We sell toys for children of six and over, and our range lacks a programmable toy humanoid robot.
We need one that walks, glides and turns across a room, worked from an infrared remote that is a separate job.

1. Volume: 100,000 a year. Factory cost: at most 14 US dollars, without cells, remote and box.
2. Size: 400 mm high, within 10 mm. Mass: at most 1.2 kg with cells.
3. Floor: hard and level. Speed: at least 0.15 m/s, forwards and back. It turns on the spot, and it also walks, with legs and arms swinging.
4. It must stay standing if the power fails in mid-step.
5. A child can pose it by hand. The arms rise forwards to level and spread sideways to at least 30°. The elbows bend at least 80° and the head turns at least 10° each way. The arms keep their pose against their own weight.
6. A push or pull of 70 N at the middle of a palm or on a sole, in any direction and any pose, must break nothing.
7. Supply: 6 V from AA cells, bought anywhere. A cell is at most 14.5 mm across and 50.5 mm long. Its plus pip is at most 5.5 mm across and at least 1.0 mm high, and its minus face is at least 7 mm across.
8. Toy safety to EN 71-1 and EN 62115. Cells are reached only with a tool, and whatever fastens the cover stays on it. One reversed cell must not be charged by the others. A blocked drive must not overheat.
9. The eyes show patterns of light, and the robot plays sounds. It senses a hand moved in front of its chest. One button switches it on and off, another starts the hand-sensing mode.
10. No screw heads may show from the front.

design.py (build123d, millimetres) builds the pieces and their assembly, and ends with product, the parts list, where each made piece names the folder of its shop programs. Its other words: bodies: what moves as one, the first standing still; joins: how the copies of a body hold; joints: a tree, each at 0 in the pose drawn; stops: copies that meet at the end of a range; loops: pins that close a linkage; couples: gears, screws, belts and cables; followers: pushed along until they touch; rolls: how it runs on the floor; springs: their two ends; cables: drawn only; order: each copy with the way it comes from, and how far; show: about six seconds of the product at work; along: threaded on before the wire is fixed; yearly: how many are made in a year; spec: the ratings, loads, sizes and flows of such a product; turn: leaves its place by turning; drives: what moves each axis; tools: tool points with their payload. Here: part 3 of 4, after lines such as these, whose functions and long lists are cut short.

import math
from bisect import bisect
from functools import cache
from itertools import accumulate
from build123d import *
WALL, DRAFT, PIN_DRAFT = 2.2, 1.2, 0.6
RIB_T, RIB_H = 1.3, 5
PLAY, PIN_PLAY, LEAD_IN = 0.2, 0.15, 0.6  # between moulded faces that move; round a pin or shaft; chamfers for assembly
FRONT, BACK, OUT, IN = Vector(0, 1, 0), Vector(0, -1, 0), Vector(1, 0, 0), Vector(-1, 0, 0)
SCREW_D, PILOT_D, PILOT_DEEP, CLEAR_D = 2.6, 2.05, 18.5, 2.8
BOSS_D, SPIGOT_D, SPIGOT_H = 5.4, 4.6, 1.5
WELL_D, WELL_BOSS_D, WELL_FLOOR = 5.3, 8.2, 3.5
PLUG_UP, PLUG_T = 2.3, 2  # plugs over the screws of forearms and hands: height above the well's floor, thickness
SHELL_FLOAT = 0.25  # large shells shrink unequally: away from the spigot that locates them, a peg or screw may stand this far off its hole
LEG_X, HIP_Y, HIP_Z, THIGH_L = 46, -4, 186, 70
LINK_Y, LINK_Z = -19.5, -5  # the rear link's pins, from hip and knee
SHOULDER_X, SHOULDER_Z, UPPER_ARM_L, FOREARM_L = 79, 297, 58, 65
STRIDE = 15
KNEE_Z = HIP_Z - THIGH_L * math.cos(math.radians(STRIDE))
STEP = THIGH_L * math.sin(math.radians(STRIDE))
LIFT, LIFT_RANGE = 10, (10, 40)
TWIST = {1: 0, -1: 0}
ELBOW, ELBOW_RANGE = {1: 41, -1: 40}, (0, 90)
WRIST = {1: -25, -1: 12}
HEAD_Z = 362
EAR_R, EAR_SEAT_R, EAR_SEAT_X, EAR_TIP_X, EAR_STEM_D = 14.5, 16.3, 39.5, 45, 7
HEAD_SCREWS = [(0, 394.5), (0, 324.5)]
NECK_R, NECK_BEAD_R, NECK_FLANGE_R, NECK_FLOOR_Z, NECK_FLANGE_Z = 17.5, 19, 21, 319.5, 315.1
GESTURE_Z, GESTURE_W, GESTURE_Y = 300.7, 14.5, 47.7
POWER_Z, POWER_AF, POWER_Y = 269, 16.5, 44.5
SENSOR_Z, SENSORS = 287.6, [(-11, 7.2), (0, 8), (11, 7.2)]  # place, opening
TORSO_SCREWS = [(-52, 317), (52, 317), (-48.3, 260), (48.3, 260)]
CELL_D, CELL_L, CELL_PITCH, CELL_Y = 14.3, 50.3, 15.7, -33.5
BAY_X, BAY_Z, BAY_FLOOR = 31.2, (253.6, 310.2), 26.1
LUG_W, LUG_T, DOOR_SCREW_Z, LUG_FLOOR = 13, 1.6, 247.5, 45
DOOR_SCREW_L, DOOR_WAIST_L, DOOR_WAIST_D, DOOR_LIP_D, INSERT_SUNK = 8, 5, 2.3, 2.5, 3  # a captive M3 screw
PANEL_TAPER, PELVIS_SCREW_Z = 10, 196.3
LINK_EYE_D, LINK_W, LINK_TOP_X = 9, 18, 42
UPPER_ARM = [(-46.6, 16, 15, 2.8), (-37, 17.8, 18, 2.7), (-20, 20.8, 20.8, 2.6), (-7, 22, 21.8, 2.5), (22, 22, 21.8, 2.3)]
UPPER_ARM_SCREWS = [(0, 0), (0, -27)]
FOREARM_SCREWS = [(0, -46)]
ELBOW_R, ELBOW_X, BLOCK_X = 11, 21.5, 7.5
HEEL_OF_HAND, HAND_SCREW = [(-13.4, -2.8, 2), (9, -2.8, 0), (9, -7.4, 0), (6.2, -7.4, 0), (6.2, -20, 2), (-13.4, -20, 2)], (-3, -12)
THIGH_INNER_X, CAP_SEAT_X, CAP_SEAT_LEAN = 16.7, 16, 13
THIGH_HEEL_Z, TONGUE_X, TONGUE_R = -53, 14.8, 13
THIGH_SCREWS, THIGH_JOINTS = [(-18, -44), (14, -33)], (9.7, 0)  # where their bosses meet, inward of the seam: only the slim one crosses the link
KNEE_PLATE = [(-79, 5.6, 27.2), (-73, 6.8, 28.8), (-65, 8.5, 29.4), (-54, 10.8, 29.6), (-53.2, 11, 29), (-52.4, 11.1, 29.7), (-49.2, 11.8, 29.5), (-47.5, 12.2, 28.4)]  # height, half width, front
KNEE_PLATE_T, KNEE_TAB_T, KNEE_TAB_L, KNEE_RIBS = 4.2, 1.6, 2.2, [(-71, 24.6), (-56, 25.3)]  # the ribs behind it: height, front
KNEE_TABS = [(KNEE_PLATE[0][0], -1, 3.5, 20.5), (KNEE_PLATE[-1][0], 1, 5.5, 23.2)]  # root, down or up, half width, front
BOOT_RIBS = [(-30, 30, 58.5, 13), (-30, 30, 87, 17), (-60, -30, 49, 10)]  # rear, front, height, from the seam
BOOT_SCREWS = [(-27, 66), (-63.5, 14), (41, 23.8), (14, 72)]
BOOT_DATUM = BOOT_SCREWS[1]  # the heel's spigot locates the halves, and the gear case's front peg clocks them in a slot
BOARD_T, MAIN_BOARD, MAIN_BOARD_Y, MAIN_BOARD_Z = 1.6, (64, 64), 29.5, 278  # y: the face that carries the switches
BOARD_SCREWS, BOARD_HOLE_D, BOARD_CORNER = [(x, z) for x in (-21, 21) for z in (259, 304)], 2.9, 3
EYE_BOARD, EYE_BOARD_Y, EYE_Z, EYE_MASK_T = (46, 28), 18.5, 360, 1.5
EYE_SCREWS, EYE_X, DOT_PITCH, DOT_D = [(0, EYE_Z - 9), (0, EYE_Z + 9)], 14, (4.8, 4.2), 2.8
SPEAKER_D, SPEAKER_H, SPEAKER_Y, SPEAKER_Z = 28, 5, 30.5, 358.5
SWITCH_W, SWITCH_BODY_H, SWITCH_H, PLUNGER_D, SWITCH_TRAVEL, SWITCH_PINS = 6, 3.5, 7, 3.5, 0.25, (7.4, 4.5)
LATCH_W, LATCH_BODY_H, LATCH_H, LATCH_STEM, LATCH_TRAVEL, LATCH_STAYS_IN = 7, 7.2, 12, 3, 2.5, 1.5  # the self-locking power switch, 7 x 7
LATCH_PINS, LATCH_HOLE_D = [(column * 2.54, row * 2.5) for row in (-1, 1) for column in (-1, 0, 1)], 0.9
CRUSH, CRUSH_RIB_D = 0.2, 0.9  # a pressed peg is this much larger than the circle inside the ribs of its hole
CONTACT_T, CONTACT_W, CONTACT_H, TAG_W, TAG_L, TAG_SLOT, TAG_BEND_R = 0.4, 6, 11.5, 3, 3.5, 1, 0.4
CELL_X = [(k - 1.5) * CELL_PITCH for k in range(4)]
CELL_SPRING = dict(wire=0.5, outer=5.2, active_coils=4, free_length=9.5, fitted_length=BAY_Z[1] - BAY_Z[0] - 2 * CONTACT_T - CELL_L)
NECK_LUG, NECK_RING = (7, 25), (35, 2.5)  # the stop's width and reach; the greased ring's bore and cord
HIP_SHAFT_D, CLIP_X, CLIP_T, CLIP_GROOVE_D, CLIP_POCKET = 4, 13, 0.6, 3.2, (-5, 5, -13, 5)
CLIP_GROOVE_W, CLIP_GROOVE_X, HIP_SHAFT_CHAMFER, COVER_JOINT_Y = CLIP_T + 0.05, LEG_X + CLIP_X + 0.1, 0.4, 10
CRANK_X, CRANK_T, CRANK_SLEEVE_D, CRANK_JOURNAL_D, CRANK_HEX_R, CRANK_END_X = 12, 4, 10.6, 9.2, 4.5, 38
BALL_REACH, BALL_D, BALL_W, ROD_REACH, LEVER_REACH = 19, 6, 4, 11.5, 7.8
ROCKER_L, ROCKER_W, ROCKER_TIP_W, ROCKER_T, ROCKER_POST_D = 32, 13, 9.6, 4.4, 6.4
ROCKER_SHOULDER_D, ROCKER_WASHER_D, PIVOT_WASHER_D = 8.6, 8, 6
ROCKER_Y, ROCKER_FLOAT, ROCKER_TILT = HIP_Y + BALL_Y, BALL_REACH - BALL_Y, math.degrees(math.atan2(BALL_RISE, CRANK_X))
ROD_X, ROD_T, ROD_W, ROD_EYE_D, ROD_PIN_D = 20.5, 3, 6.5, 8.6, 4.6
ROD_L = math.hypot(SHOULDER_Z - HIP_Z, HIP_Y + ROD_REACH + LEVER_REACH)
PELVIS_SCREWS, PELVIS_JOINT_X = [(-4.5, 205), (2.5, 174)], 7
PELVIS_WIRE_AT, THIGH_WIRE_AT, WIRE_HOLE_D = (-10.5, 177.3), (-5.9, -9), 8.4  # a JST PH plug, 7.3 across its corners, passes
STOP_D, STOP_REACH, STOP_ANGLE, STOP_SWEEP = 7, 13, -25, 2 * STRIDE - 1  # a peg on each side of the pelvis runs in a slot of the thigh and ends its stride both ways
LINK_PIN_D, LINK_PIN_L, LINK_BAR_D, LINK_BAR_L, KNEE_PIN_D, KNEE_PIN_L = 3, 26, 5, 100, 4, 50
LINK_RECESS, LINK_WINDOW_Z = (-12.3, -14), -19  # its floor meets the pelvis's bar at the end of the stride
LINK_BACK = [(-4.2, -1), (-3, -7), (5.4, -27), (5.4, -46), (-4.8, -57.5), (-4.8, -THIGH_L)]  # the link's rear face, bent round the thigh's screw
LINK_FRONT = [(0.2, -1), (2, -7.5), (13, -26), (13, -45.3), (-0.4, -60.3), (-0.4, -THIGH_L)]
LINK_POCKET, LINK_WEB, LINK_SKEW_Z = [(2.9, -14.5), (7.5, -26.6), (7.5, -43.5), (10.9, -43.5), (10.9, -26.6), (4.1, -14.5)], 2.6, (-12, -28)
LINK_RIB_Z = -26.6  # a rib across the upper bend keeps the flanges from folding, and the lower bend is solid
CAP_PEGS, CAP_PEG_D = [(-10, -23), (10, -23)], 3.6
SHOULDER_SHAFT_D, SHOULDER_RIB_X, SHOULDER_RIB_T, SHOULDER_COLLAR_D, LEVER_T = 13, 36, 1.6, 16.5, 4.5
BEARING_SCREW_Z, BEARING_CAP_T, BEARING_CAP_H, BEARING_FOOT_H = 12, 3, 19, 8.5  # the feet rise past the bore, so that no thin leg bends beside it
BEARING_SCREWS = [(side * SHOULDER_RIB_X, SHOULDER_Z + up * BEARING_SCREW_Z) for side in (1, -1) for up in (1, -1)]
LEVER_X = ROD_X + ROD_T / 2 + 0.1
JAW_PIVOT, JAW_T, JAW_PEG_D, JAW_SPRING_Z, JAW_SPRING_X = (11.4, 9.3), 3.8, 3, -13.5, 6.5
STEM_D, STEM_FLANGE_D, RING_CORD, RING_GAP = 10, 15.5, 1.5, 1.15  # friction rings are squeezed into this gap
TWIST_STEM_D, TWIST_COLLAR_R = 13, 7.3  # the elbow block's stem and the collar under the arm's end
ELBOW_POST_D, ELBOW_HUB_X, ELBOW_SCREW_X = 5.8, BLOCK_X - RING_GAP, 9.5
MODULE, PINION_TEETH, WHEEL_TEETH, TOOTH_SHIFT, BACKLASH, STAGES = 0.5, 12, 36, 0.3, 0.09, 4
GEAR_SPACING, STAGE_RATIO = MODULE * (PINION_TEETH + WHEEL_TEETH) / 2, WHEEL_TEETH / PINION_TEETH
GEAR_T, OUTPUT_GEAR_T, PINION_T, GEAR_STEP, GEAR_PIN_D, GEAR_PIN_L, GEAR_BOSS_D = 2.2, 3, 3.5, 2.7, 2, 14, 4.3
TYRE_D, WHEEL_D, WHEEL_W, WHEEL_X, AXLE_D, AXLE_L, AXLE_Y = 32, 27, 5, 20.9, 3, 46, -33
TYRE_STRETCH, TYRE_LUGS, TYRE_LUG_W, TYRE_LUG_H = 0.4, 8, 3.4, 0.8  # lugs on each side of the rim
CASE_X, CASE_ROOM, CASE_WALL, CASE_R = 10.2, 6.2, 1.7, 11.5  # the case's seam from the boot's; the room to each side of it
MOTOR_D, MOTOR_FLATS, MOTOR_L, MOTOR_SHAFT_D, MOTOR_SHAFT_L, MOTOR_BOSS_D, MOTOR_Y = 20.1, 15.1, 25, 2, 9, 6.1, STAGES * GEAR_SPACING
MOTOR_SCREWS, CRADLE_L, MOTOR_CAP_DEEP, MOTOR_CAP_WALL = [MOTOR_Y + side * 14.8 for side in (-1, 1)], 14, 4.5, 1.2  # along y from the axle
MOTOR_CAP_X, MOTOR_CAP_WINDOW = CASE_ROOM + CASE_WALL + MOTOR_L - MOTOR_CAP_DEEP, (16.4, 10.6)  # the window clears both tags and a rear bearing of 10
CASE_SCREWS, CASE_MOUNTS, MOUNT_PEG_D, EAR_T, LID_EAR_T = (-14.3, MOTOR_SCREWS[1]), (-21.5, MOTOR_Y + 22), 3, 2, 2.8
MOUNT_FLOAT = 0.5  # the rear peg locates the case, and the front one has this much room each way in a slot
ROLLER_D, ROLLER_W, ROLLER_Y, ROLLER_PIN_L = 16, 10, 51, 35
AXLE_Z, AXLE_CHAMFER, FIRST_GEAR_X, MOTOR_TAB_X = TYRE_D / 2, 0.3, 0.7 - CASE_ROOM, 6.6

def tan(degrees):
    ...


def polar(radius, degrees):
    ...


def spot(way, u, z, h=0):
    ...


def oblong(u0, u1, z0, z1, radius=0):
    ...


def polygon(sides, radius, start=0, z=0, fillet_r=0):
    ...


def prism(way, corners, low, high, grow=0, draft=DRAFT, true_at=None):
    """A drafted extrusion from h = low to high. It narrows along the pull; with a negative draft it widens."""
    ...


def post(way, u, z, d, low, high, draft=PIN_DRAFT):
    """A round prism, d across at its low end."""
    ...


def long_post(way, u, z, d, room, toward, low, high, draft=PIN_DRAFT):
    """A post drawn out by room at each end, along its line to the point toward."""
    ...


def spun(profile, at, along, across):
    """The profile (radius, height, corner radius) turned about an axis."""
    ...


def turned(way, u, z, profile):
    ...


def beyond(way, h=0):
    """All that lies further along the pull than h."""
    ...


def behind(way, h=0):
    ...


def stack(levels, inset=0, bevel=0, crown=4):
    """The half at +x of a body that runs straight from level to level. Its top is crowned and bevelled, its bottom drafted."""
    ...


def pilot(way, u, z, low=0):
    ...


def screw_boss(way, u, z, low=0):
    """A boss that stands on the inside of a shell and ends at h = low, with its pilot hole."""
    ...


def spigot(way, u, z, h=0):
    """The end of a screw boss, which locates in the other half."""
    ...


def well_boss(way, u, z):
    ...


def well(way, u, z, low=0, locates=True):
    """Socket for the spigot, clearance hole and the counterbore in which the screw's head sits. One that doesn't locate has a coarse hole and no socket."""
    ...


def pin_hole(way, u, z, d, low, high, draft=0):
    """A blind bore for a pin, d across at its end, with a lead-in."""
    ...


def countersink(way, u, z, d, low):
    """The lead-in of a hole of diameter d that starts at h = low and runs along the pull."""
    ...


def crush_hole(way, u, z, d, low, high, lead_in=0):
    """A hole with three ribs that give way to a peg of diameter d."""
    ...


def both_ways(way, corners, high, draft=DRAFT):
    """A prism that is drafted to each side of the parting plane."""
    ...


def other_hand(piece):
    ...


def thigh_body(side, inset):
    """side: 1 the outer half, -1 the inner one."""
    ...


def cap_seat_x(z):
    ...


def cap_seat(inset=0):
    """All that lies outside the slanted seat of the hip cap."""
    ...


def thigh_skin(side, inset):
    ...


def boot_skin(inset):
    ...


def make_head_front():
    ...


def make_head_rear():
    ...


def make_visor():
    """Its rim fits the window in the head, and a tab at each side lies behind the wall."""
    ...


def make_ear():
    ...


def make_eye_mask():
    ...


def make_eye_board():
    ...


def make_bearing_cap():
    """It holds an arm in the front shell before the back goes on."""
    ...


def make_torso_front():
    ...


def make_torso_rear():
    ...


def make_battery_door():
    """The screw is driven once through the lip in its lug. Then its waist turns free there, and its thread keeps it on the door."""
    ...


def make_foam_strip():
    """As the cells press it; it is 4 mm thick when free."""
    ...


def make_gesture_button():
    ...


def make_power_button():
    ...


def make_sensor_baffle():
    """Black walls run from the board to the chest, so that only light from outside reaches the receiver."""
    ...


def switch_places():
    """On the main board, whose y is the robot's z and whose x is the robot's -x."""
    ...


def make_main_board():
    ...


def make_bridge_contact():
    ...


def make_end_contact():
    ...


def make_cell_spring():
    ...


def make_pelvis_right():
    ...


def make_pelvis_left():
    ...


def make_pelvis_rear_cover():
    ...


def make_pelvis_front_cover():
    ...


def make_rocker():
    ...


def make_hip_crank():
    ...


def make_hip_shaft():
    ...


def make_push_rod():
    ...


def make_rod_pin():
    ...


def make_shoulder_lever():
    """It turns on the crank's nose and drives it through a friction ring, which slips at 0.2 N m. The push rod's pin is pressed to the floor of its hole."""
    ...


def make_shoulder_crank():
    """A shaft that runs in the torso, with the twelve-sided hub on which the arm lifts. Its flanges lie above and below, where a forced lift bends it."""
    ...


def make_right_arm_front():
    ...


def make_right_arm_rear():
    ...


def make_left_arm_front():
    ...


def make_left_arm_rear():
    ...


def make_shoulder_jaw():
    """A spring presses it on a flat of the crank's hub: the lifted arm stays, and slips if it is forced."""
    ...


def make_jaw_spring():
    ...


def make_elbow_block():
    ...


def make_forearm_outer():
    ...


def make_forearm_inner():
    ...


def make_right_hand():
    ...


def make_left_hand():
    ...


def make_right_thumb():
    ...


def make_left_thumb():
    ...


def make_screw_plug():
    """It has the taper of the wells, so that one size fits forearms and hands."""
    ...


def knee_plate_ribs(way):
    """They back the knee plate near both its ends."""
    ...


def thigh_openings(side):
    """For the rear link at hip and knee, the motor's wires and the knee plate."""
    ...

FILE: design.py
@cache
def make_right_thigh_outer():
    floor = prism(OUT, oblong(LINK_RECESS[0], LINK_RECESS[0] + 1.6, LINK_RECESS[1], 20), -3, 30, draft=-PIN_DRAFT, true_at=5.2)
    tubes = [post(OUT, 0, 0, HIP_SHAFT_D + 3.5, 6, 30, -PIN_DRAFT), post(OUT, 0, -THIGH_L, KNEE_PIN_D + 3.6, 6, 30, -PIN_DRAFT)]
    bosses = [screw_boss(OUT, *at, -joint) for at, joint in zip(THIGH_SCREWS, THIGH_JOINTS)]
    with BuildPart() as half:
        add(thigh_skin(1, 0) - behind(OUT))
        add(thigh_skin(1, WALL).cut(floor, *knee_plate_ribs(OUT), *tubes, *bosses), mode=Mode.SUBTRACT)
        add(thigh_openings(1), mode=Mode.SUBTRACT)
        add([post(OUT, 0, 0, HIP_SHAFT_D + 0.3, 5, 20), post(OUT, 0, -THIGH_L, KNEE_PIN_D + 0.3, 5, 20), *(crush_hole(IN, y, z, CAP_PEG_D, -cap_seat_x(z) - 1, WALL + 0.6 - cap_seat_x(z), 2) for y, z in CAP_PEGS)], mode=Mode.SUBTRACT)
        add(bosses[0] & behind(OUT))
        add([spigot(OUT, *at, -joint) for at, joint in zip(THIGH_SCREWS, THIGH_JOINTS)])
    return half.part


def stop_slot():
    """Its flanks clear the pelvis's peg, and its ends meet it."""
    with BuildPart() as slot:
        with BuildSketch(Plane.YZ.offset(-THIGH_INNER_X - 1)):
            with BuildLine():
                path = CenterArc((0, 0), STOP_REACH, STOP_ANGLE - STOP_SWEEP / 2, STOP_SWEEP)
            SlotArc(path, STOP_D + 2 * PLAY)
        extrude(amount=2 * WALL + 1)
    return slot.part


@cache
def make_right_thigh_inner():
    tubes = [post(IN, 0, 0, 2 * CRANK_HEX_R + 3.4, LEG_X - CRANK_END_X, 30, -PIN_DRAFT), post(IN, 0, -THIGH_L, KNEE_PIN_D + 3.6, 6, 30, -PIN_DRAFT)]
    bosses = [well_boss(IN, *at) & beyond(IN, joint or -3) for at, joint in zip(THIGH_SCREWS, THIGH_JOINTS)]
    with BuildPart() as half:
        add(thigh_skin(-1, 0) - behind(IN))
        add(thigh_skin(-1, WALL).cut(*knee_plate_ribs(IN), *tubes, *bosses), mode=Mode.SUBTRACT)
        add(thigh_openings(-1), mode=Mode.SUBTRACT)
        add([prism(IN, polygon(6, CRANK_HEX_R), 5, 20, 0.04, -PIN_DRAFT, THIGH_INNER_X), prism(IN, polygon(6, CRANK_HEX_R), THIGH_INNER_X - 1.5, 18, LEAD_IN, -35, THIGH_INNER_X)], mode=Mode.SUBTRACT)
        add([post(IN, 0, -THIGH_L, KNEE_PIN_D + 0.3, 5, 20), post(IN, *THIGH_WIRE_AT, WIRE_HOLE_D - 0.1, 12, 20, 0), stop_slot()], mode=Mode.SUBTRACT)
        add([well(IN, *at, joint) for at, joint in zip(THIGH_SCREWS, THIGH_JOINTS)], mode=Mode.SUBTRACT)
    return half.part


@cache
def make_right_hip_cap():
    with BuildPart() as cap:
        add(thigh_body(1, 0) & cap_seat(-0.05))
        add(thigh_body(1, WALL - 0.3), mode=Mode.SUBTRACT)
        for y, z in CAP_PEGS:
            seat = cap_seat_x(z)
            add(turned(OUT, y, z, [(0, seat - 3.5, 0), (CAP_PEG_D / 2 - 0.4, seat - 3.5, 0), (CAP_PEG_D / 2, seat - 3, 0), (CAP_PEG_D / 2, seat - 0.3, 0), (CAP_PEG_D / 2 + 0.2, 35, 0), (0, 35, 0)]) & thigh_body(1, 0.8))
    return cap.part


def make_knee_plate():
    """A tab at each end lies behind the thigh's wall, so that the closed thigh traps it."""
    levels = [(z, 0, [(0, front - KNEE_PLATE_T, 0), (w, front - KNEE_PLATE_T + 0.25, 0), (w, front - 2.2, 0), (w - 1.6, front - 0.8, 2), (0, front, 0)]) for z, w, front in KNEE_PLATE]
    lean = tan(PIN_DRAFT)
    for k, (z, up, _, front) in zip((0, -1), KNEE_TABS):  # the ends are drafted
        levels[k] = (z + up * lean * front, -up * lean, levels[k][2])
    with BuildPart() as plate:
        add(stack(levels, crown=DRAFT) - behind(OUT))
        mirror(about=Plane.YZ)
        for z, up, wide, front in KNEE_TABS:
            add(prism(OUT, [(front + on, z - up * (inside + on * lean), 0) for on, inside in ((0, 0.03), (3.5, 0.03), (3.5, 2.6), (0, 2.6))], -wide, wide, draft=0))
            add(prism(BACK, oblong(-wide, wide, *sorted((z - up * 2.6, z + up * KNEE_TAB_L))), -front, KNEE_TAB_T - front, draft=PIN_DRAFT))
    return plate.part

@cache
def make_right_link():
    """The fourth side of the leg's parallelogram, an I-beam where it bends. Its upper eye lies nearer the pelvis than its lower one."""
    skew, half = (LEG_X - LINK_TOP_X) / 2, LINK_W / 2
    rear, front = ([(y, z, 2.5 if 0 < k < len(face) - 1 else 0) for k, (y, z) in enumerate(face)] for face in (LINK_BACK, LINK_FRONT))
    side = [(-skew, 10), (-skew, LINK_SKEW_Z[0]), (skew, LINK_SKEW_Z[1]), (skew, -80)]
    eyes = (-skew, 0, LINK_BAR_D), (skew, -THIGH_L, LINK_PIN_D)
    with BuildPart() as link:
        add(both_ways(OUT, rear + front[::-1], half + skew + 1, PIN_DRAFT))
        add([post(way, 0, z, d, 0, half + skew + 1) for way in (OUT, IN) for z, d in ((0, LINK_EYE_D + 0.2), (-THIGH_L, LINK_EYE_D + 1.2))])
        add(prism(FRONT, [*((x - half, z, 0) for x, z in side), *((x + half, z, 0) for x, z in side[::-1])], -20, 20, draft=0), mode=Mode.INTERSECT)
        for way in (OUT, IN):
            rib = prism(way, oblong(0, 20, LINK_RIB_Z - WALL / 2, LINK_RIB_Z + WALL / 2), 0, 16, draft=PIN_DRAFT)
            add(prism(way, [(y, z, 0.5) for y, z in LINK_POCKET], LINK_WEB / 2, 15, draft=-PIN_DRAFT) - rib, mode=Mode.SUBTRACT)
            for x, z, d in eyes:
                add([post(way, 0, z, d + PIN_PLAY, 0, 15, -PIN_DRAFT), countersink(way, 0, z, d, x * way.X - half)], mode=Mode.SUBTRACT)
    return link.part


def boot_openings():
    """For the thigh's tongue, the link, the wheels and the roller."""
    reach = TONGUE_R + 0.6
    return [prism(OUT, oblong(-reach, reach, 93, 140), -1, TONGUE_X + PLAY, draft=PIN_DRAFT, true_at=TONGUE_X), prism(OUT, oblong(-26.5, -12, KNEE_Z + LINK_Z - 6, 130), -1, LINK_W / 2 + PLAY, true_at=LINK_W / 2),
            prism(OUT, oblong(AXLE_Y - 11.8, AXLE_Y + 11.8, -2, 5.5), -1, WHEEL_X + WHEEL_W / 2 + 0.8, true_at=WHEEL_X), prism(OUT, oblong(ROLLER_Y - 8.3, ROLLER_Y + 8.3, -2, 5.5), -1, ROLLER_W / 2 + PLAY)]


@cache
def boot_half(side):
    """side: 1 the outer half, with screw bosses and pegs for the gear case; -1 the inner one, with counterbores and sockets."""
    link, case_face, roller_side = (LINK_Y, KNEE_Z + LINK_Z), CASE_X if side > 0 else EAR_T - CASE_X, ROLLER_W / 2 + PLAY
    inside = [post(OUT, 0, KNEE_Z, KNEE_PIN_D + 4.4, 12, 40, -PIN_DRAFT), post(OUT, *link, LINK_PIN_D + 4.6, 5, 40, -PIN_DRAFT),
              post(OUT, ROLLER_Y, ROLLER_D / 2, AXLE_D + 2.8, roller_side, 40, -PIN_DRAFT), prism(OUT, oblong(ROLLER_Y - 1.7, ROLLER_Y + 1.7, 0, ROLLER_D / 2), roller_side, 40, draft=-PIN_DRAFT),
              *(post(OUT, AXLE_Y + y, AXLE_Z, MOUNT_PEG_D + 1.2 if side > 0 else BOSS_D, case_face, 40, -PIN_DRAFT) for y in CASE_MOUNTS), *((screw_boss if side > 0 else well_boss)(OUT, *at) for at in BOOT_SCREWS),
              *(prism(OUT, oblong(rear, front, z - RIB_T / 2, z + RIB_T / 2), x, 40, draft=-PIN_DRAFT) for rear, front, z, x in BOOT_RIBS)]
    (y0, z0), (y1, z1) = (AXLE_Y + CASE_MOUNTS[1], AXLE_Z), BOOT_SCREWS[2]
    web = prism(OUT, [(y0 - 1, z0, 0), (y0 + 1, z0, 0), (y1 + 1, z1, 0), (y1 - 1, z1, 0)], 1, 40, draft=-PIN_DRAFT)  # ties the front mount to its neighbour
    with BuildPart() as half:
        add(boot_skin(0) - behind(OUT))
        add(post(OUT, *link, LINK_PIN_D + 5.2, 5, 16.5))
        add(boot_skin(WALL).cut(*inside, *[web] * (side < 0)), mode=Mode.SUBTRACT)
        add(boot_openings(), mode=Mode.SUBTRACT)
        add([pin_hole(OUT, 0, KNEE_Z, KNEE_PIN_D + 0.02, TONGUE_X + PLAY, KNEE_PIN_L / 2 + 0.1, PIN_DRAFT), pin_hole(OUT, *link, LINK_PIN_D + 0.05, LINK_W / 2 + PLAY, LINK_PIN_L / 2 + 0.1),
             pin_hole(OUT, ROLLER_Y, ROLLER_D / 2, AXLE_D + 0.02, roller_side, ROLLER_PIN_L / 2 + 0.1, PIN_DRAFT)], mode=Mode.SUBTRACT)
        if side > 0:
            add([countersink(OUT, *at, PILOT_D, 0) for at in BOOT_SCREWS if at != BOOT_DATUM], mode=Mode.SUBTRACT)
            add([spigot(OUT, *BOOT_DATUM), *(post(OUT, AXLE_Y + y, AXLE_Z, MOUNT_PEG_D - 0.1, CASE_X - 4, CASE_X, -PIN_DRAFT) for y in CASE_MOUNTS)])
        else:
            add([post(OUT, AXLE_Y + y, AXLE_Z, BOSS_D, case_face, 0, -PIN_DRAFT) for y in CASE_MOUNTS])
            (rear, front), bore = ((AXLE_Y + y, AXLE_Z) for y in CASE_MOUNTS), MOUNT_PEG_D + 0.05
            add([post(OUT, *rear, bore, case_face - 1, 16), long_post(OUT, *front, bore, SHELL_FLOAT, rear, case_face - 1, 16)], mode=Mode.SUBTRACT)
            add([well(OUT, *at, locates=at == BOOT_DATUM) for at in BOOT_SCREWS], mode=Mode.SUBTRACT)
    return half.part


def make_right_boot_outer():
    return boot_half(1)


def make_right_boot_inner():
    return other_hand(boot_half(-1))


def make_left_boot_outer():
    return other_hand(boot_half(1))


def make_left_boot_inner():
    return boot_half(-1)


def make_left_thigh_outer():
    return other_hand(make_right_thigh_outer())


def make_left_thigh_inner():
    return other_hand(make_right_thigh_inner())


def make_left_hip_cap():
    return other_hand(make_right_hip_cap())


def make_left_link():
    return other_hand(make_right_link())


# ---- Foot drive, from the axle on the case's seam ----


def gear_face(teeth, shift, first_tooth):
    """An involute outline across x, pressure angle 20 degrees."""
    pitch, pressure = MODULE * teeth / 2, math.radians(20)
    base, root, tip = pitch * math.cos(pressure), pitch - MODULE * (1.25 - shift), pitch + MODULE * (0.95 + shift)
    thick = MODULE * (math.pi / 2 + 2 * shift * math.tan(pressure)) - BACKLASH / 2

    def flank(radius, middle, side):
        angle = math.acos(min(base / radius, 1))
        return Vector(0, *polar(radius, middle + side * math.degrees(thick / (2 * pitch) + math.tan(pressure) - pressure - math.tan(angle) + angle)))

    edges, step, radii = [], 360 / teeth, (root, (root + tip) / 2, tip)
    for middle in (first_tooth + k * step for k in range(teeth)):
        up, down = [flank(r, middle, -1) for r in radii], [flank(r, middle, 1) for r in radii[::-1]]
        edges += [Edge.make_three_point_arc(*up), Edge.make_line(up[-1], down[0]), Edge.make_three_point_arc(*down), Edge.make_line(down[-1], flank(root, middle + step, -1))]
    return Face(Wire(edges))


def pinion_face():
    return gear_face(PINION_TEETH, TOOTH_SHIFT, 180 / PINION_TEETH)


def wheel_face():
    return gear_face(WHEEL_TEETH, -TOOTH_SHIFT, 0)


def make_motor_pinion():
    with BuildPart() as pinion:
        extrude(pinion_face(), PINION_T, dir=OUT)
        add(pin_hole(OUT, 0, 0, MOTOR_SHAFT_D - 0.04, 0, 5), mode=Mode.SUBTRACT)
    return pinion.part


def make_compound_gear():
    with BuildPart() as gear:
        extrude(wheel_face(), GEAR_T, dir=OUT)
        extrude(pinion_face(), GEAR_T + PINION_T, dir=OUT)
        add(turned(OUT, 0, 0, [(3, -1, 0), (7, -1, 0), (6.7, 0.7, 0), (3.3, 0.7, 0)]), mode=Mode.SUBTRACT)
        add(pin_hole(OUT, 0, 0, GEAR_PIN_D + PIN_PLAY, 0, 8), mode=Mode.SUBTRACT)
    return gear.part


def make_output_gear():
    low = FIRST_GEAR_X + (STAGES - 1) * GEAR_STEP
    with BuildPart() as gear:
        extrude(wheel_face().moved(Pos(low, 0, 0)), OUTPUT_GEAR_T, dir=OUT)
        add(turned(IN, 0, 0, [(3.4, -low - 4, 0), (7, -low - 4, 0), (6.7, -low - 1.7, 0), (3.7, -low - 1.7, 0)]), mode=Mode.SUBTRACT)
        add([post(IN, 0, 0, AXLE_D + 2.1, -low, CASE_ROOM - 0.15, 0.5), post(OUT, 0, 0, AXLE_D + 2.5, low + 1, CASE_ROOM - 0.15, 0)])
        add([post(OUT, 0, 0, AXLE_D - 0.06, -1, 9, 0), pin_hole(OUT, 0, 0, AXLE_D + 0.05, 0.15 - CASE_ROOM, 0, PIN_DRAFT)], mode=Mode.SUBTRACT)
    return gear.part


def case_outline():
    front = MOTOR_Y + MOTOR_D / 2 + 2
    return [(-CASE_R, -CASE_R, CASE_R), (front, -CASE_R, 4), (front, CASE_R, 4), (-CASE_R, CASE_R, CASE_R)]


def case_tray(way):
    """What both halves of the gear case share: walls, floor, and the bosses that hold the gears' pins and set their places."""
    outline = case_outline()
    with BuildPart() as tray:
        add(prism(way, outline, 0, CASE_ROOM + CASE_WALL))
        add(prism(way, outline, -1, CASE_ROOM, 0.1 - CASE_WALL, DRAFT, 0), mode=Mode.SUBTRACT)
        for stage in range(STAGES - 1):
            y, low = MOTOR_Y - (stage + 1) * GEAR_SPACING, FIRST_GEAR_X + stage * GEAR_STEP
            end = 0.1 + (low + GEAR_T + PINION_T if way.X > 0 else -low)
            add(post(way, y, 0, GEAR_BOSS_D, end, CASE_ROOM + 0.5, -PIN_DRAFT))
            add(post(way, y, 0, GEAR_PIN_D + 0.03, end - 1, GEAR_PIN_L / 2 + 0.03, 0), mode=Mode.SUBTRACT)
    return tray.part


def case_ears(way, reach, thick):
    return [prism(way, oblong(y0, y1, -3.3, 3.3, 3), 0, thick, draft=0) for y0, y1 in ((reach[0] - 3.2, 1 - CASE_R), (MOTOR_Y + MOTOR_D / 2 + 1, reach[1] + 3.2))]


def motor_outline(grow=0):
    with BuildSketch() as can:
        Circle(MOTOR_D / 2 + grow)
        Rectangle(2 * MOTOR_D, MOTOR_FLATS + 2 * grow, mode=Mode.INTERSECT)
    return can.face()


def make_gear_case():
    """The motor stands on its floor, between four crush ribs and two bosses for the cap."""
    floor, bearing_end = CASE_ROOM + CASE_WALL, CASE_X + WHEEL_X - WHEEL_W / 2 - 0.4
    cradle, rib = Plane((-floor, MOTOR_Y, 0), x_dir=FRONT, z_dir=IN), (CRUSH_RIB_D + 0.3 - CRUSH) / 2
    ribs = [(MOTOR_Y + side * y, side * z) for side in (1, -1) for y, z in ((MOTOR_D / 2 + rib, 0), (0, MOTOR_FLATS / 2 + rib))]
    (rear, front), eye = CASE_MOUNTS, MOUNT_PEG_D + 0.05
    with BuildPart() as case:
        add(case_tray(IN))
        add([*case_ears(IN, (rear, front + MOUNT_FLOAT), EAR_T), *(post(IN, y, 0, BOSS_D + 0.4, 0, floor) for y in CASE_SCREWS), post(IN, 0, 0, AXLE_D + 4, floor, bearing_end)])
        add([prism(IN, oblong(y, y - math.copysign(3.6, y), -2.2, 2.2), 0, floor, draft=PIN_DRAFT) for y in CASE_SCREWS])  # webs to the walls
        extrude(cradle * motor_outline(CASE_WALL + 0.1), CRADLE_L, taper=PIN_DRAFT)
        add([post(IN, y, 0, BOSS_D + 0.2, floor, MOTOR_CAP_X - 0.1) for y in MOTOR_SCREWS])  # a little short, so that the cap presses on the motor
        add(prism(IN, oblong(*MOTOR_SCREWS, -0.9, 0.9), floor, floor + CRADLE_L - 1, draft=PIN_DRAFT))
        extrude(cradle * motor_outline(0.05), CRADLE_L + 1, taper=-PIN_DRAFT, mode=Mode.SUBTRACT)
        add([post(IN, y, z, CRUSH_RIB_D + 0.3, floor, floor + CRADLE_L - 1, PIN_DRAFT) for y, z in ribs])
        add([post(IN, MOTOR_Y, 0, MOTOR_BOSS_D + 0.1, 5, floor + 1, 0), post(OUT, 0, 0, AXLE_D + PIN_PLAY, -bearing_end - 1, 0, -PIN_DRAFT)], mode=Mode.SUBTRACT)
        add([*(pilot(IN, y, 0) for y in CASE_SCREWS), post(IN, rear, 0, eye, -1, 3, 0), long_post(IN, front, 0, eye, MOUNT_FLOAT, (rear, 0), -1, 3, 0)], mode=Mode.SUBTRACT)
        add([pilot(OUT, y, 0, -MOTOR_CAP_X) for y in MOTOR_SCREWS], mode=Mode.SUBTRACT)
        add([spigot(IN, y, 0) for y in CASE_SCREWS])
    return case.part


def motor_cap_hollow():
    """Round the motor's end cap, and the window behind it."""
    (wide, high), tail = MOTOR_CAP_WINDOW, MOTOR_CAP_X + MOTOR_CAP_DEEP
    cup = Solid.extrude_taper(Plane((-tail, MOTOR_Y, 0), x_dir=FRONT, z_dir=OUT) * motor_outline(-0.45), OUT * (MOTOR_CAP_DEEP + 1), -3)
    return [cup, prism(IN, oblong(MOTOR_Y - wide / 2, MOTOR_Y + wide / 2, -high / 2, high / 2, 4), tail - 1, tail + MOTOR_CAP_WALL)]


def make_motor_cap():
    """Two screws draw it over the motor's tail: it centres the tail and holds the motor down on the case."""
    with BuildPart() as cap:
        extrude(Plane((-MOTOR_CAP_X, MOTOR_Y, 0), x_dir=FRONT, z_dir=IN) * motor_outline(MOTOR_CAP_WALL - 0.25), MOTOR_CAP_DEEP + MOTOR_CAP_WALL, taper=DRAFT)
        add(prism(IN, oblong(MOTOR_SCREWS[0] - 3.2, MOTOR_SCREWS[1] + 3.2, -3.3, 3.3, 3), MOTOR_CAP_X, MOTOR_CAP_X + EAR_T))
        add([*motor_cap_hollow(), *(post(IN, y, 0, CLEAR_D, MOTOR_CAP_X - 1, MOTOR_CAP_X + 3, 0) for y in MOTOR_SCREWS)], mode=Mode.SUBTRACT)
    return cap.part


def make_gear_case_lid():
    with BuildPart() as lid:
        add(case_tray(OUT))
        add(case_ears(OUT, CASE_SCREWS, LID_EAR_T))
        add([post(OUT, 0, 0, AXLE_D + PIN_PLAY, 5, 12, 0), *(well(OUT, y, 0) & behind(OUT, 3) for y in CASE_SCREWS)], mode=Mode.SUBTRACT)
    return lid.part


def make_axle():
    with BuildPart() as axle:
        Cylinder(AXLE_D / 2, AXLE_L)
        chamfer(axle.edges().filter_by(GeomType.CIRCLE), AXLE_CHAMFER)
    return axle.part


def disc_wheel(diameter, width, bore, crown=0):
    """Hub, web and rim, drafted to both sides."""
    rim, hub, side = diameter / 2, bore / 2 + 1.7, width / 2
    half = [(bore / 2, 0, 0), (rim, 0, 0), (rim - 0.05 - crown, side, 0.3), (rim - 1.6 - crown, side, 0), (rim - 1.7 - crown, 0.9, 0), (hub + 0.1, 0.9, 0), (hub, side, 0), (bore / 2 + 0.3, side, 0), (bore / 2, side - 0.3, 0)]
    with BuildPart() as wheel:
        add(turned(OUT, 0, 0, [*half[1:], *((r, -h, corner) for r, h, corner in half[:1:-1])]))
    return wheel.part


def on_rim(outline, high, draft):
    """Lugs or their pockets, to the right and the left of the rim's middle in turn: they drive the tyre and keep it from walking off to either side."""
    return [Rot(180 * k / TYRE_LUGS, 0, 0) * prism(IN if k % 2 else OUT, outline, 0, high, draft=draft) for k in range(2 * TYRE_LUGS)]


def make_wheel():
    with BuildPart() as wheel:
        add(disc_wheel(WHEEL_D, WHEEL_W, AXLE_D - 0.06))
        add(on_rim(oblong(-TYRE_LUG_W / 2, TYRE_LUG_W / 2, -WHEEL_D / 2 - TYRE_LUG_H, 1 - WHEEL_D / 2, 0.3), WHEEL_W / 2 - 0.4, DRAFT))
    return wheel.part


def make_roller():
    return disc_wheel(ROLLER_D, ROLLER_W, AXLE_D + PLAY, 0.2)


def make_tyre():
    side, bore = WHEEL_W / 2, WHEEL_D / 2 - TYRE_STRETCH
    pocket = oblong(-TYRE_LUG_W / 2, TYRE_LUG_W / 2, -bore - TYRE_LUG_H - 0.15, 1 - bore, 0.3)
    with BuildPart() as tyre:
        add(turned(OUT, 0, 0, [(bore, -side, 0), (TYRE_D / 2 - 0.1, -side, 0.8), (TYRE_D / 2, 0, 0), (TYRE_D / 2 - 0.1, side, 0.8), (bore, side, 0)]))
        add(on_rim(pocket, side + 1, -DRAFT), mode=Mode.SUBTRACT)
    return tyre.part


# ---- Bought parts ----

LOW, HIGH = (Align.CENTER, Align.CENTER, Align.MIN), (Align.CENTER, Align.CENTER, Align.MAX)


def screw(d, length, head_d, head_h, point):
    """A pan-head screw with a cross recess."""
    with BuildPart() as body:
        add(spun([(0, -length, 0), (d / 2 * (0.2 if point > 1 else 0.77), -length, 0), (d / 2, point - length, 0), (d / 2, 0, 0), (head_d / 2, 0, 0), (head_d / 2, head_h, head_h * 0.45), (0, head_h, 0)],
                 (0, 0, 0), (0, 0, 1), OUT))
        with Locations((0, 0, head_h)):
            for angle in (0, 90):
                Box(head_d * 0.55, 0.6, head_h * 1.1, rotation=(0, 0, angle), mode=Mode.SUBTRACT)
    return body.part


def make_tapping_screw(length):
    return screw(SCREW_D, length, 4.9, 2.16, 2.08)


def make_pivot_screw(washer_d):
    with BuildPart() as body:
        add(screw(SCREW_D, 8, 4.6, 2.4, 2.08))
        Cylinder(washer_d / 2, 0.6, align=LOW)  # its head ends in a washer
    return body.part


def make_door_screw():
    with BuildPart() as body:
        add(screw(3, DOOR_SCREW_L, 5.6, 2.4, 0.36))
        add(sleeve(DOOR_WAIST_D, 4, DOOR_WAIST_L, HIGH), mode=Mode.SUBTRACT)
    return body.part


def sleeve(bore, outside, length, align=LOW):
    with BuildPart() as body:
        Cylinder(outside / 2, length, align=align)
        Cylinder(bore / 2, length, align=align, mode=Mode.SUBTRACT)
    return body.part


def make_dowel(d, length):
    with BuildPart() as pin:
        Cylinder(d / 2, length, align=LOW)
        chamfer(pin.edges().filter_by(GeomType.CIRCLE), d / 10)
    return pin.part


def make_o_ring(bore, cord):
    with BuildPart() as o_ring:
        Torus((bore + cord) / 2, cord / 2)
    return o_ring.part


def make_e_clip():
    with BuildPart() as clip:
        with BuildSketch():
            Circle(3.5)
            Circle(CLIP_GROOVE_D / 2, mode=Mode.SUBTRACT)
            Rectangle(4, 2.7, align=(Align.MIN, Align.CENTER), mode=Mode.SUBTRACT)
        extrude(amount=CLIP_T)
    return clip.part


def make_cell():
    with BuildPart() as cell:
        Cylinder(CELL_D / 2, CELL_L - 1.2, align=LOW)
        chamfer(cell.edges().filter_by(GeomType.CIRCLE), 0.4)
        Cylinder(2.55, CELL_L, align=LOW)
    return cell.part


def make_motor():
    with BuildPart() as motor:
        extrude(motor_outline(), 5 - MOTOR_L)
        fillet(motor.faces().sort_by(Axis.Z)[-1].edges(), 0.9)
        extrude(motor_outline(-0.5), -MOTOR_L)  # end cap
        Cylinder(MOTOR_BOSS_D / 2, 1.6, align=LOW)
        Cylinder(MOTOR_SHAFT_D / 2 + 0.02, 5.2, mode=Mode.SUBTRACT)
        with Locations((0, 0, -MOTOR_L)):
            Cylinder(MOTOR_BOSS_D / 2, 1.5, align=HIGH)
        with Locations((-MOTOR_TAB_X, 0, -MOTOR_L), (MOTOR_TAB_X, 0, -MOTOR_L)):
            Box(0.4, 2, 3, align=HIGH)
    return motor.part


def make_motor_shaft():
    with BuildPart() as shaft:
        with Locations((0, 0, MOTOR_SHAFT_L)):
            Cylinder(MOTOR_SHAFT_D / 2, MOTOR_SHAFT_L + 2.5, align=HIGH)
        chamfer(shaft.edges().group_by(Axis.Z)[-1], 0.2)
    return shaft.part


def make_speaker():
    rim = SPEAKER_D / 2
    with BuildPart() as speaker:
        add(spun([(0, -1.1, 0), (4.8, -2, 0), (rim - 3, -0.5, 0), (rim - 2, -0.5, 0), (rim - 2, 0, 0), (rim, 0, 0), (rim, -1.1, 0), (rim - 2.3, -1.1, 0), (11.4, -3.1, 0), (6.75, -3.1, 0),
                  (6.75, -SPEAKER_H, 0.5), (0, -SPEAKER_H, 0)], (0, 0, 0), (0, 0, 1), OUT))
        with Locations((0, -8.9, -3.1)):
            Box(5, 3.6, 0.8, align=HIGH)  # terminals
    return speaker.part


def make_switch():
    with BuildPart() as switch:
        Box(SWITCH_W, SWITCH_W, SWITCH_BODY_H, align=LOW)
        with Locations((0, 0, SWITCH_BODY_H - 0.8 - SWITCH_TRAVEL)):
            Cylinder(PLUNGER_D / 2 + 0.1, 2, align=LOW, mode=Mode.SUBTRACT)
        with GridLocations(*SWITCH_PINS, 2, 2):
            Box(1.6, 0.7, 0.3, align=LOW)
    return switch.part


def make_switch_plunger():
    with BuildPart() as plunger:
        with Locations((0, 0, SWITCH_H)):
            Cylinder(PLUNGER_D / 2, SWITCH_H - SWITCH_BODY_H + 0.8, align=HIGH)
        chamfer(plunger.edges().group_by(Axis.Z)[-1], 0.15)
    return plunger.part


def make_power_switch():
    with BuildPart() as switch:
        Box(LATCH_W, LATCH_W, LATCH_BODY_H, align=LOW)
        chamfer(switch.faces().sort_by(Axis.Z)[-1].edges(), 0.3)
        with Locations((0, 0, LATCH_BODY_H)):
            Box(LATCH_STEM + 0.2, LATCH_STEM + 0.2, 1, align=HIGH, mode=Mode.SUBTRACT)
        with Locations((0, 0, LATCH_BODY_H - 0.7)):
            Box(LATCH_STEM + 1.2, LATCH_STEM + 1.2, LATCH_TRAVEL + 1.05, align=HIGH, mode=Mode.SUBTRACT)  # room for the stem's foot
        with Locations(*LATCH_PINS):
            Box(0.6, 0.3, 3.5, align=HIGH)
    return switch.part


def make_power_switch_stem():
    with BuildPart() as stem_part:
        with Locations((0, 0, LATCH_BODY_H - 1.75)):
            Box(LATCH_STEM + 1, LATCH_STEM + 1, 1, align=LOW)
            Box(LATCH_STEM, LATCH_STEM, LATCH_H - LATCH_BODY_H + 1.75, align=LOW)
        chamfer(stem_part.faces().sort_by(Axis.Z)[-1].edges(), 0.3)
    return stem_part.part


# ---- Places. s is 1 on the right and -1 on the left ----

SIDES, UP = (1, -1), Vector(0, 0, 1)


def aim(at, way, across=None):
    """A place whose z points that way."""
    way = Vector(way)
    return Location(Plane(Vector(at), x_dir=across or (FRONT if way.X else OUT), z_dir=way))


def seat(way, u, z, low=0):
    """Where a screw sits in its counterbore."""
    return aim(spot(way, u, z, low + WELL_FLOOR), way)


def over(s):
    """Turns a right-hand place upside down for the left."""
    return Rot(0, 90 - 90 * s, 0)


def about(s):
    """Turns a right-hand place back to front for the left."""
    return Rot(0, 0, 90 - 90 * s)


def rod_foot(s):
    y, z = polar(ROD_REACH, s * STRIDE)
    return Vector(s * ROD_X, HIP_Y + y, HIP_Z + z)


def swing(s):
    """The shoulder's angle, which the push rod sets."""
    y, z = rod_foot(s).Y, rod_foot(s).Z - SHOULDER_Z
    span = math.hypot(y, z)
    return math.degrees(math.atan2(-z, -y) - math.acos((span ** 2 + LEVER_REACH ** 2 - ROD_L ** 2) / (2 * span * LEVER_REACH)))


def rod_head(s):
    y, z = polar(-LEVER_REACH, swing(s))
    return Vector(s * ROD_X, y, SHOULDER_Z + z)


AT_SHOULDER = {s: Pos(s * SHOULDER_X, 0, SHOULDER_Z) * Rot(swing(s), 0, 0) for s in SIDES}
AT_LEVER = {s: Pos(0, 0, SHOULDER_Z) * Rot(swing(s), 0, 0) * over(s) for s in SIDES}
AT_ARM = {s: AT_SHOULDER[s] * Rot(0, -s * LIFT, 0) for s in SIDES}
AT_BLOCK = {s: AT_ARM[s] * Pos(0, 0, -UPPER_ARM_L) * Rot(0, 0, s * TWIST[s]) for s in SIDES}
AT_FOREARM = {s: AT_BLOCK[s] * Rot(ELBOW[s], 0, 0) for s in SIDES}
AT_HAND = {s: AT_FOREARM[s] * Pos(0, 0, -FOREARM_L) * Rot(0, 0, s * WRIST[s]) for s in SIDES}
AT_CRANK = {s: Pos(0, HIP_Y, HIP_Z) * Rot(s * STRIDE, 0, 0) * over(s) for s in SIDES}
AT_ROD = {s: aim(rod_foot(s), (rod_head(s) - rod_foot(s)).normalized(), OUT) for s in SIDES}
AT_THIGH = {s: Pos(s * LEG_X, HIP_Y, HIP_Z) * Rot(s * STRIDE, 0, 0) for s in SIDES}
AT_LINK = {s: Pos(s * (LEG_X + LINK_TOP_X) / 2, HIP_Y + LINK_Y, HIP_Z + LINK_Z) * Rot(s * STRIDE, 0, 0) for s in SIDES}
AT_BOOT = {s: Pos(s * LEG_X, HIP_Y + s * STEP, 0) for s in SIDES}
AT_CASE = {s: AT_BOOT[s] * Pos(s * CASE_X, AXLE_Y, AXLE_Z) * over(s) for s in SIDES}
AT_MOTOR = {s: AT_CASE[s] * aim((-CASE_ROOM - CASE_WALL, MOTOR_Y, 0), OUT) for s in SIDES}
AT_WHEELS = [AT_BOOT[s] * Pos(end * s * WHEEL_X, AXLE_Y, AXLE_Z) for s in SIDES for end in (1, -1)]
AT_MAIN_BOARD, AT_EYE_BOARD = aim((0, MAIN_BOARD_Y - BOARD_T, MAIN_BOARD_Z), FRONT, IN), aim((0, EYE_BOARD_Y - BOARD_T, EYE_Z), FRONT, IN)
AT_SWITCHES = [AT_MAIN_BOARD * Pos(x, y, BOARD_T) for x, y in switch_places()]
GEAR_Y, PIN_END = [MOTOR_Y - (stage + 1) * GEAR_SPACING for stage in range(STAGES - 1)], ROD_T / 2 + 0.1
AT_PIVOT_SCREWS = [*(aim(rod_foot(s) + OUT * (s * PIN_END), OUT * s) for s in SIDES), *(aim((s * LEVER_X, 0, SHOULDER_Z), IN * s) for s in SIDES)]


def at_contact(x, top):
    return aim((x, -BAY_FLOOR, BAY_Z[top]), -UP if top else UP, OUT if top else IN)


def at_cell(k, along=0):
    """From the minus end of a channel; every second cell stands on its head."""
    return aim((CELL_X[k], CELL_Y, BAY_Z[k % 2]), -UP if k % 2 else UP) * Pos(0, 0, CONTACT_T + along)


if __name__ == "__main__":
    long_screw, short_screw, elbow_screw, pivot_screw = make_tapping_screw(10), make_tapping_screw(8), make_tapping_screw(16), make_pivot_screw(PIVOT_WASHER_D)
    ear, bridge_contact, end_contact, cell_spring, cell = make_ear(), make_bridge_contact(), make_end_contact(), make_cell_spring(), make_cell()
    hip_crank, push_rod, rod_pin, clip, bearing_cap = make_hip_crank(), make_push_rod(), make_rod_pin(), make_e_clip(), make_bearing_cap()
    lever, shoulder_crank, jaw, jaw_spring, block = make_shoulder_lever(), make_shoulder_crank(), make_shoulder_jaw(), make_jaw_spring(), make_elbow_block()
    forearm_outer, forearm_inner, stem_ring, elbow_ring = make_forearm_outer(), make_forearm_inner(), make_o_ring(STEM_D, RING_CORD), make_o_ring(6, RING_CORD)
    twist_ring, screw_plug = make_o_ring(TWIST_STEM_D, RING_CORD), make_screw_plug()
    knee_plate, case, lid, motor, motor_shaft, motor_cap = make_knee_plate(), make_gear_case(), make_gear_case_lid(), make_motor(), make_motor_shaft(), make_motor_cap()
    pinion, gear, output_gear, axle, wheel, tyre, roller = make_motor_pinion(), make_compound_gear(), make_output_gear(), make_axle(), make_wheel(), make_tyre(), make_roller()
    link_pin, knee_pin, gear_pin, roller_pin = make_dowel(LINK_PIN_D, LINK_PIN_L), make_dowel(KNEE_PIN_D, KNEE_PIN_L), make_dowel(GEAR_PIN_D, GEAR_PIN_L), make_dowel(AXLE_D, ROLLER_PIN_L)
    assembly = Compound(children=[
        Pos() * make_torso_front(),  # Torso front-1
        Pos() * make_torso_rear(),  # Torso rear-1
        *[seat(BACK, *at) * long_screw for at in TORSO_SCREWS],  # Torso screw
        Pos() * make_battery_door(),  # Battery door-1
        Pos() * make_foam_strip(),  # Foam strip-1
        aim((0, INSERT_SUNK - LUG_FLOOR, DOOR_SCREW_Z), BACK) * sleeve(3, 4, 4, HIGH),  # Door insert-1
        aim((0, -LUG_FLOOR - LUG_T, DOOR_SCREW_Z), BACK) * make_door_screw(),  # Door screw-1
        *[at_contact(k * CELL_PITCH, k != 0) * bridge_contact for k in (-1, 0, 1)],  # Bridge contact
        *[at_contact(CELL_X[k], False) * end_contact for k in (0, 3)],  # End contact
        *[at_cell(k) * cell_spring for k in range(4)],  # Cell spring
        *[at_cell(k, CELL_SPRING["fitted_length"]) * cell for k in range(4)],  # Cell
        AT_MAIN_BOARD * make_main_board(),  # Main board-1
        *[aim((x, MAIN_BOARD_Y - BOARD_T, z), BACK) * short_screw for x, z in BOARD_SCREWS],  # Board screw
        AT_SWITCHES[0] * make_power_switch(),  # Power switch-1
        AT_SWITCHES[0] * make_power_switch_stem(),  # Power switch stem-1
        AT_SWITCHES[1] * make_switch(),  # Switch-1
        AT_SWITCHES[1] * make_switch_plunger(),  # Switch plunger-1
        Pos(0, 0, POWER_Z) * make_power_button(),  # Power button-1
        Pos(0, 0, GESTURE_Z) * make_gesture_button(),  # Gesture button-1
        Pos(0, 0, SENSOR_Z) * make_sensor_baffle(),  # Sensor baffle-1
        Pos() * make_head_front(),  # Head front-1
        Pos() * make_head_rear(),  # Head rear-1
        *[seat(BACK, *at) * long_screw for at in HEAD_SCREWS],  # Head screw
        Pos() * make_visor(),  # Visor-1
        *[Pos(s * EAR_SEAT_X, 0, HEAD_Z) * about(s) * ear for s in SIDES],  # Ear
        Pos(0, EYE_BOARD_Y, EYE_Z) * make_eye_mask(),  # Eye mask-1
        AT_EYE_BOARD * make_eye_board(),  # Eye board-1
        *[aim((x, EYE_BOARD_Y - BOARD_T, z), BACK) * long_screw for x, z in EYE_SCREWS],  # Eye screw
        aim((0, -SPEAKER_Y, SPEAKER_Z), BACK) * make_speaker(),  # Speaker-1
        Pos(0, 0, (NECK_FLANGE_Z + NECK_FLOOR_Z - WALL) / 2) * make_o_ring(*NECK_RING),  # Neck ring-1
        Pos() * make_pelvis_right(),  # Pelvis right-1
        Pos() * make_pelvis_left(),  # Pelvis left-1
        *[seat(IN, *at, -PELVIS_JOINT_X) * long_screw for at in PELVIS_SCREWS],  # Pelvis screw
        Pos() * make_pelvis_front_cover(),  # Pelvis front cover-1
        Pos() * make_pelvis_rear_cover(),  # Pelvis rear cover-1
        seat(BACK, 0, PELVIS_SCREW_Z, -COVER_JOINT_Y) * long_screw,  # Cover screw-1

        aim((-LINK_BAR_L / 2, HIP_Y + LINK_Y, HIP_Z + LINK_Z), OUT) * make_dowel(LINK_BAR_D, LINK_BAR_L),  # Link bar-1
        Pos(0, ROCKER_Y, HIP_Z) * Rot(0, -ROCKER_TILT, 0) * make_rocker(),  # Rocker-1
        aim((0, ROCKER_Y - ROCKER_T / 2 - 0.1, HIP_Z), BACK) * make_pivot_screw(ROCKER_WASHER_D),  # Rocker screw-1
        aim((0, HIP_Y, HIP_Z), OUT) * make_hip_shaft(),  # Hip shaft-1
        *[AT_THIGH[s] * aim((s * (CLIP_GROOVE_X - LEG_X), 0, 0), OUT * s, UP) * clip for s in SIDES],  # Hip clip
        *[AT_CRANK[s] * hip_crank for s in SIDES],  # Hip crank
        *[AT_ROD[s] * push_rod for s in SIDES],  # Push rod
        *[place * pivot_screw for place in AT_PIVOT_SCREWS],  # Pivot screw
        *[aim(rod_head(s) + IN * (s * PIN_END), IN * s) * rod_pin for s in SIDES],  # Rod pin
        *[Pos(s * SHOULDER_RIB_X, 0, SHOULDER_Z) * over(s) * bearing_cap for s in SIDES],  # Bearing cap
        *[seat(BACK, *at, BEARING_FOOT_H - WELL_FLOOR) * elbow_screw for at in BEARING_SCREWS],  # Bearing screw
        *[AT_LEVER[s] * lever for s in SIDES],  # Shoulder lever
        *[AT_SHOULDER[s] * about(s) * shoulder_crank for s in SIDES],  # Shoulder crank
        *[aim((s * (LEVER_X + LEVER_T + RING_GAP / 2), 0, SHOULDER_Z), OUT) * stem_ring for s in SIDES],  # Clutch ring
        AT_ARM[1] * make_right_arm_front(),  # Right arm front-1
        AT_ARM[1] * make_right_arm_rear(),  # Right arm rear-1
        AT_ARM[-1] * make_left_arm_front(),  # Left arm front-1
        AT_ARM[-1] * make_left_arm_rear(),  # Left arm rear-1
        *[AT_ARM[s] * seat(BACK, *at) * long_screw for s in SIDES for at in UPPER_ARM_SCREWS],  # Arm screw
        *[AT_ARM[s] * about(s) * jaw for s in SIDES],  # Shoulder jaw
        *[AT_ARM[s] * about(s) * aim((JAW_SPRING_X, 0, JAW_SPRING_Z), OUT) * jaw_spring for s in SIDES],  # Jaw spring
        *[AT_BLOCK[s] * block for s in SIDES],  # Elbow block
        *[AT_BLOCK[s] * Pos(0, 0, UPPER_ARM_L + UPPER_ARM[0][0] + WALL + RING_GAP / 2) * twist_ring for s in SIDES],  # Twist ring
        *[AT_FOREARM[s] * aim((s * (RING_GAP / 2 - BLOCK_X), 0, 0), OUT) * elbow_ring for s in SIDES],  # Elbow ring
        *[AT_FOREARM[s] * about(s) * forearm_outer for s in SIDES],  # Forearm outer
        *[AT_FOREARM[s] * about(-s) * forearm_inner for s in SIDES],  # Forearm inner
        *[AT_FOREARM[s] * seat(IN * s, *at) * long_screw for s in SIDES for at in FOREARM_SCREWS],  # Forearm screw
        *[AT_FOREARM[s] * aim(IN * (s * ELBOW_SCREW_X), IN * s) * elbow_screw for s in SIDES],  # Elbow screw
        *[AT_HAND[s] * Pos(0, 0, WALL + RING_GAP / 2) * stem_ring for s in SIDES],  # Wrist ring
        AT_HAND[1] * make_right_hand(),  # Right hand-1
        AT_HAND[-1] * make_left_hand(),  # Left hand-1
        AT_HAND[1] * make_right_thumb(),  # Right thumb-1
        AT_HAND[-1] * make_left_thumb(),  # Left thumb-1
        *[AT_HAND[s] * seat(IN * s, *HAND_SCREW) * long_screw for s in SIDES],  # Hand screw
        *[place * screw_plug for s in SIDES for place in (AT_FOREARM[s] * seat(IN * s, *FOREARM_SCREWS[0], PLUG_UP), AT_FOREARM[s] * aim(IN * (s * (ELBOW_SCREW_X + PLUG_UP)), IN * s), AT_HAND[s] * seat(IN * s, *HAND_SCREW, PLUG_UP))],  # Screw plug
        AT_THIGH[1] * make_right_thigh_outer(),  # Right thigh outer-1
        AT_THIGH[1] * make_right_thigh_inner(),  # Right thigh inner-1
        AT_THIGH[-1] * make_left_thigh_outer(),  # Left thigh outer-1
        AT_THIGH[-1] * make_left_thigh_inner(),  # Left thigh inner-1
        *[AT_THIGH[s] * seat(IN * s, *at, joint) * long_screw for s in SIDES for at, joint in zip(THIGH_SCREWS, THIGH_JOINTS)],  # Thigh screw
        AT_THIGH[1] * make_right_hip_cap(),  # Right hip cap-1
        AT_THIGH[-1] * make_left_hip_cap(),  # Left hip cap-1
        *[AT_THIGH[s] * knee_plate for s in SIDES],  # Knee plate
        AT_LINK[1] * make_right_link(),  # Right link-1
        AT_LINK[-1] * make_left_link(),  # Left link-1
        *[AT_BOOT[s] * aim((-LINK_PIN_L / 2, LINK_Y, KNEE_Z + LINK_Z), OUT) * link_pin for s in SIDES],  # Link pin
        *[AT_BOOT[s] * aim((-KNEE_PIN_L / 2, 0, KNEE_Z), OUT) * knee_pin for s in SIDES],  # Knee pin
        AT_BOOT[1] * make_right_boot_outer(),  # Right boot outer-1
        AT_BOOT[1] * make_right_boot_inner(),  # Right boot inner-1
        AT_BOOT[-1] * make_left_boot_outer(),  # Left boot outer-1
        AT_BOOT[-1] * make_left_boot_inner(),  # Left boot inner-1
        *[AT_BOOT[s] * seat(IN * s, *at) * long_screw for s in SIDES for at in BOOT_SCREWS],  # Boot screw
        *[AT_BOOT[s] * Pos(0, ROLLER_Y, ROLLER_D / 2) * roller for s in SIDES],  # Roller
        *[AT_BOOT[s] * aim((-ROLLER_PIN_L / 2, ROLLER_Y, ROLLER_D / 2), OUT) * roller_pin for s in SIDES],  # Roller pin
        *[AT_CASE[s] * case for s in SIDES],  # Gear case
        *[AT_CASE[s] * lid for s in SIDES],  # Gear case lid
        *[AT_CASE[s] * aim((LID_EAR_T, y, 0), OUT) * short_screw for s in SIDES for y in CASE_SCREWS],  # Case screw
        *[AT_MOTOR[s] * motor for s in SIDES],  # Motor
        *[AT_MOTOR[s] * motor_shaft for s in SIDES],  # Motor shaft
        *[AT_CASE[s] * motor_cap for s in SIDES],  # Motor cap
        *[AT_CASE[s] * aim((-MOTOR_CAP_X - EAR_T, y, 0), IN) * short_screw for s in SIDES for y in MOTOR_SCREWS],  # Motor screw
        *[AT_CASE[s] * Pos(FIRST_GEAR_X - 0.35, MOTOR_Y, 0) * pinion for s in SIDES],  # Motor pinion
        *[AT_CASE[s] * aim((-GEAR_PIN_L / 2, y, 0), OUT) * gear_pin for s in SIDES for y in GEAR_Y],  # Gear pin
        *[AT_CASE[s] * Pos(FIRST_GEAR_X + stage * GEAR_STEP, y, 0) * gear for s in SIDES for stage, y in enumerate(GEAR_Y)],  # Compound gear
        *[AT_CASE[s] * output_gear for s in SIDES],  # Output gear
        *[AT_BOOT[s] * aim((0, AXLE_Y, AXLE_Z), OUT * s) * axle for s in SIDES],  # Axle
        *[place * wheel for place in AT_WHEELS],  # Wheel
        *[place * tyre for place in AT_WHEELS],  # Tyre
    ])


# ---- The product ----

HAND = {1: "right", -1: "left"}


def xyz(place, *local):
    return [round(v, 3) for v in (place * Pos(*local)).position]


def towards(place, way):
    return [round(v, 5) for v in (place * Pos(way)).position - place.position]


def numbered(name, count=1, first=1):
    return [f"{name}-{k}" for k in range(first, first + count)]


def each(s, name, count=1):
    """One side's copies of a piece that both sides have."""
    return numbered(name, count, 1 if s > 0 else 1 + count)


def one(s, name):
    return each(s, name)[0]


def handed(s, name):
    return f"{HAND[s].title()} {name}-1"


def pivot(first, s):
    """The washer-head screw that holds a link on its pin."""
    return f"Pivot screw-{first + (s < 0)}"


def made(material, finish, *names, **more):
    return {name: {"folder": name.lower().replace(" ", "_"), "material": material, "finish": finish, **more} for name in names}


def bought(kind, *names, **more):
    return {name: {"bought": kind, **more} for name in names}


def hinge(name, on, moves, place, axis=OUT, **more):
    return {"name": name, "type": "hinge", "on": on, "moves": moves, "at": xyz(place), "axis": towards(place, axis), **more}


def put(copies, way=None, travel=30, place=Pos(), **more):
    return {"put": [copies] if isinstance(copies, str) else copies, **({"from": towards(place, way), "travel": travel} if way else {}), **more}


def group(name, *steps):
    return {"group": name, "steps": list(steps)}
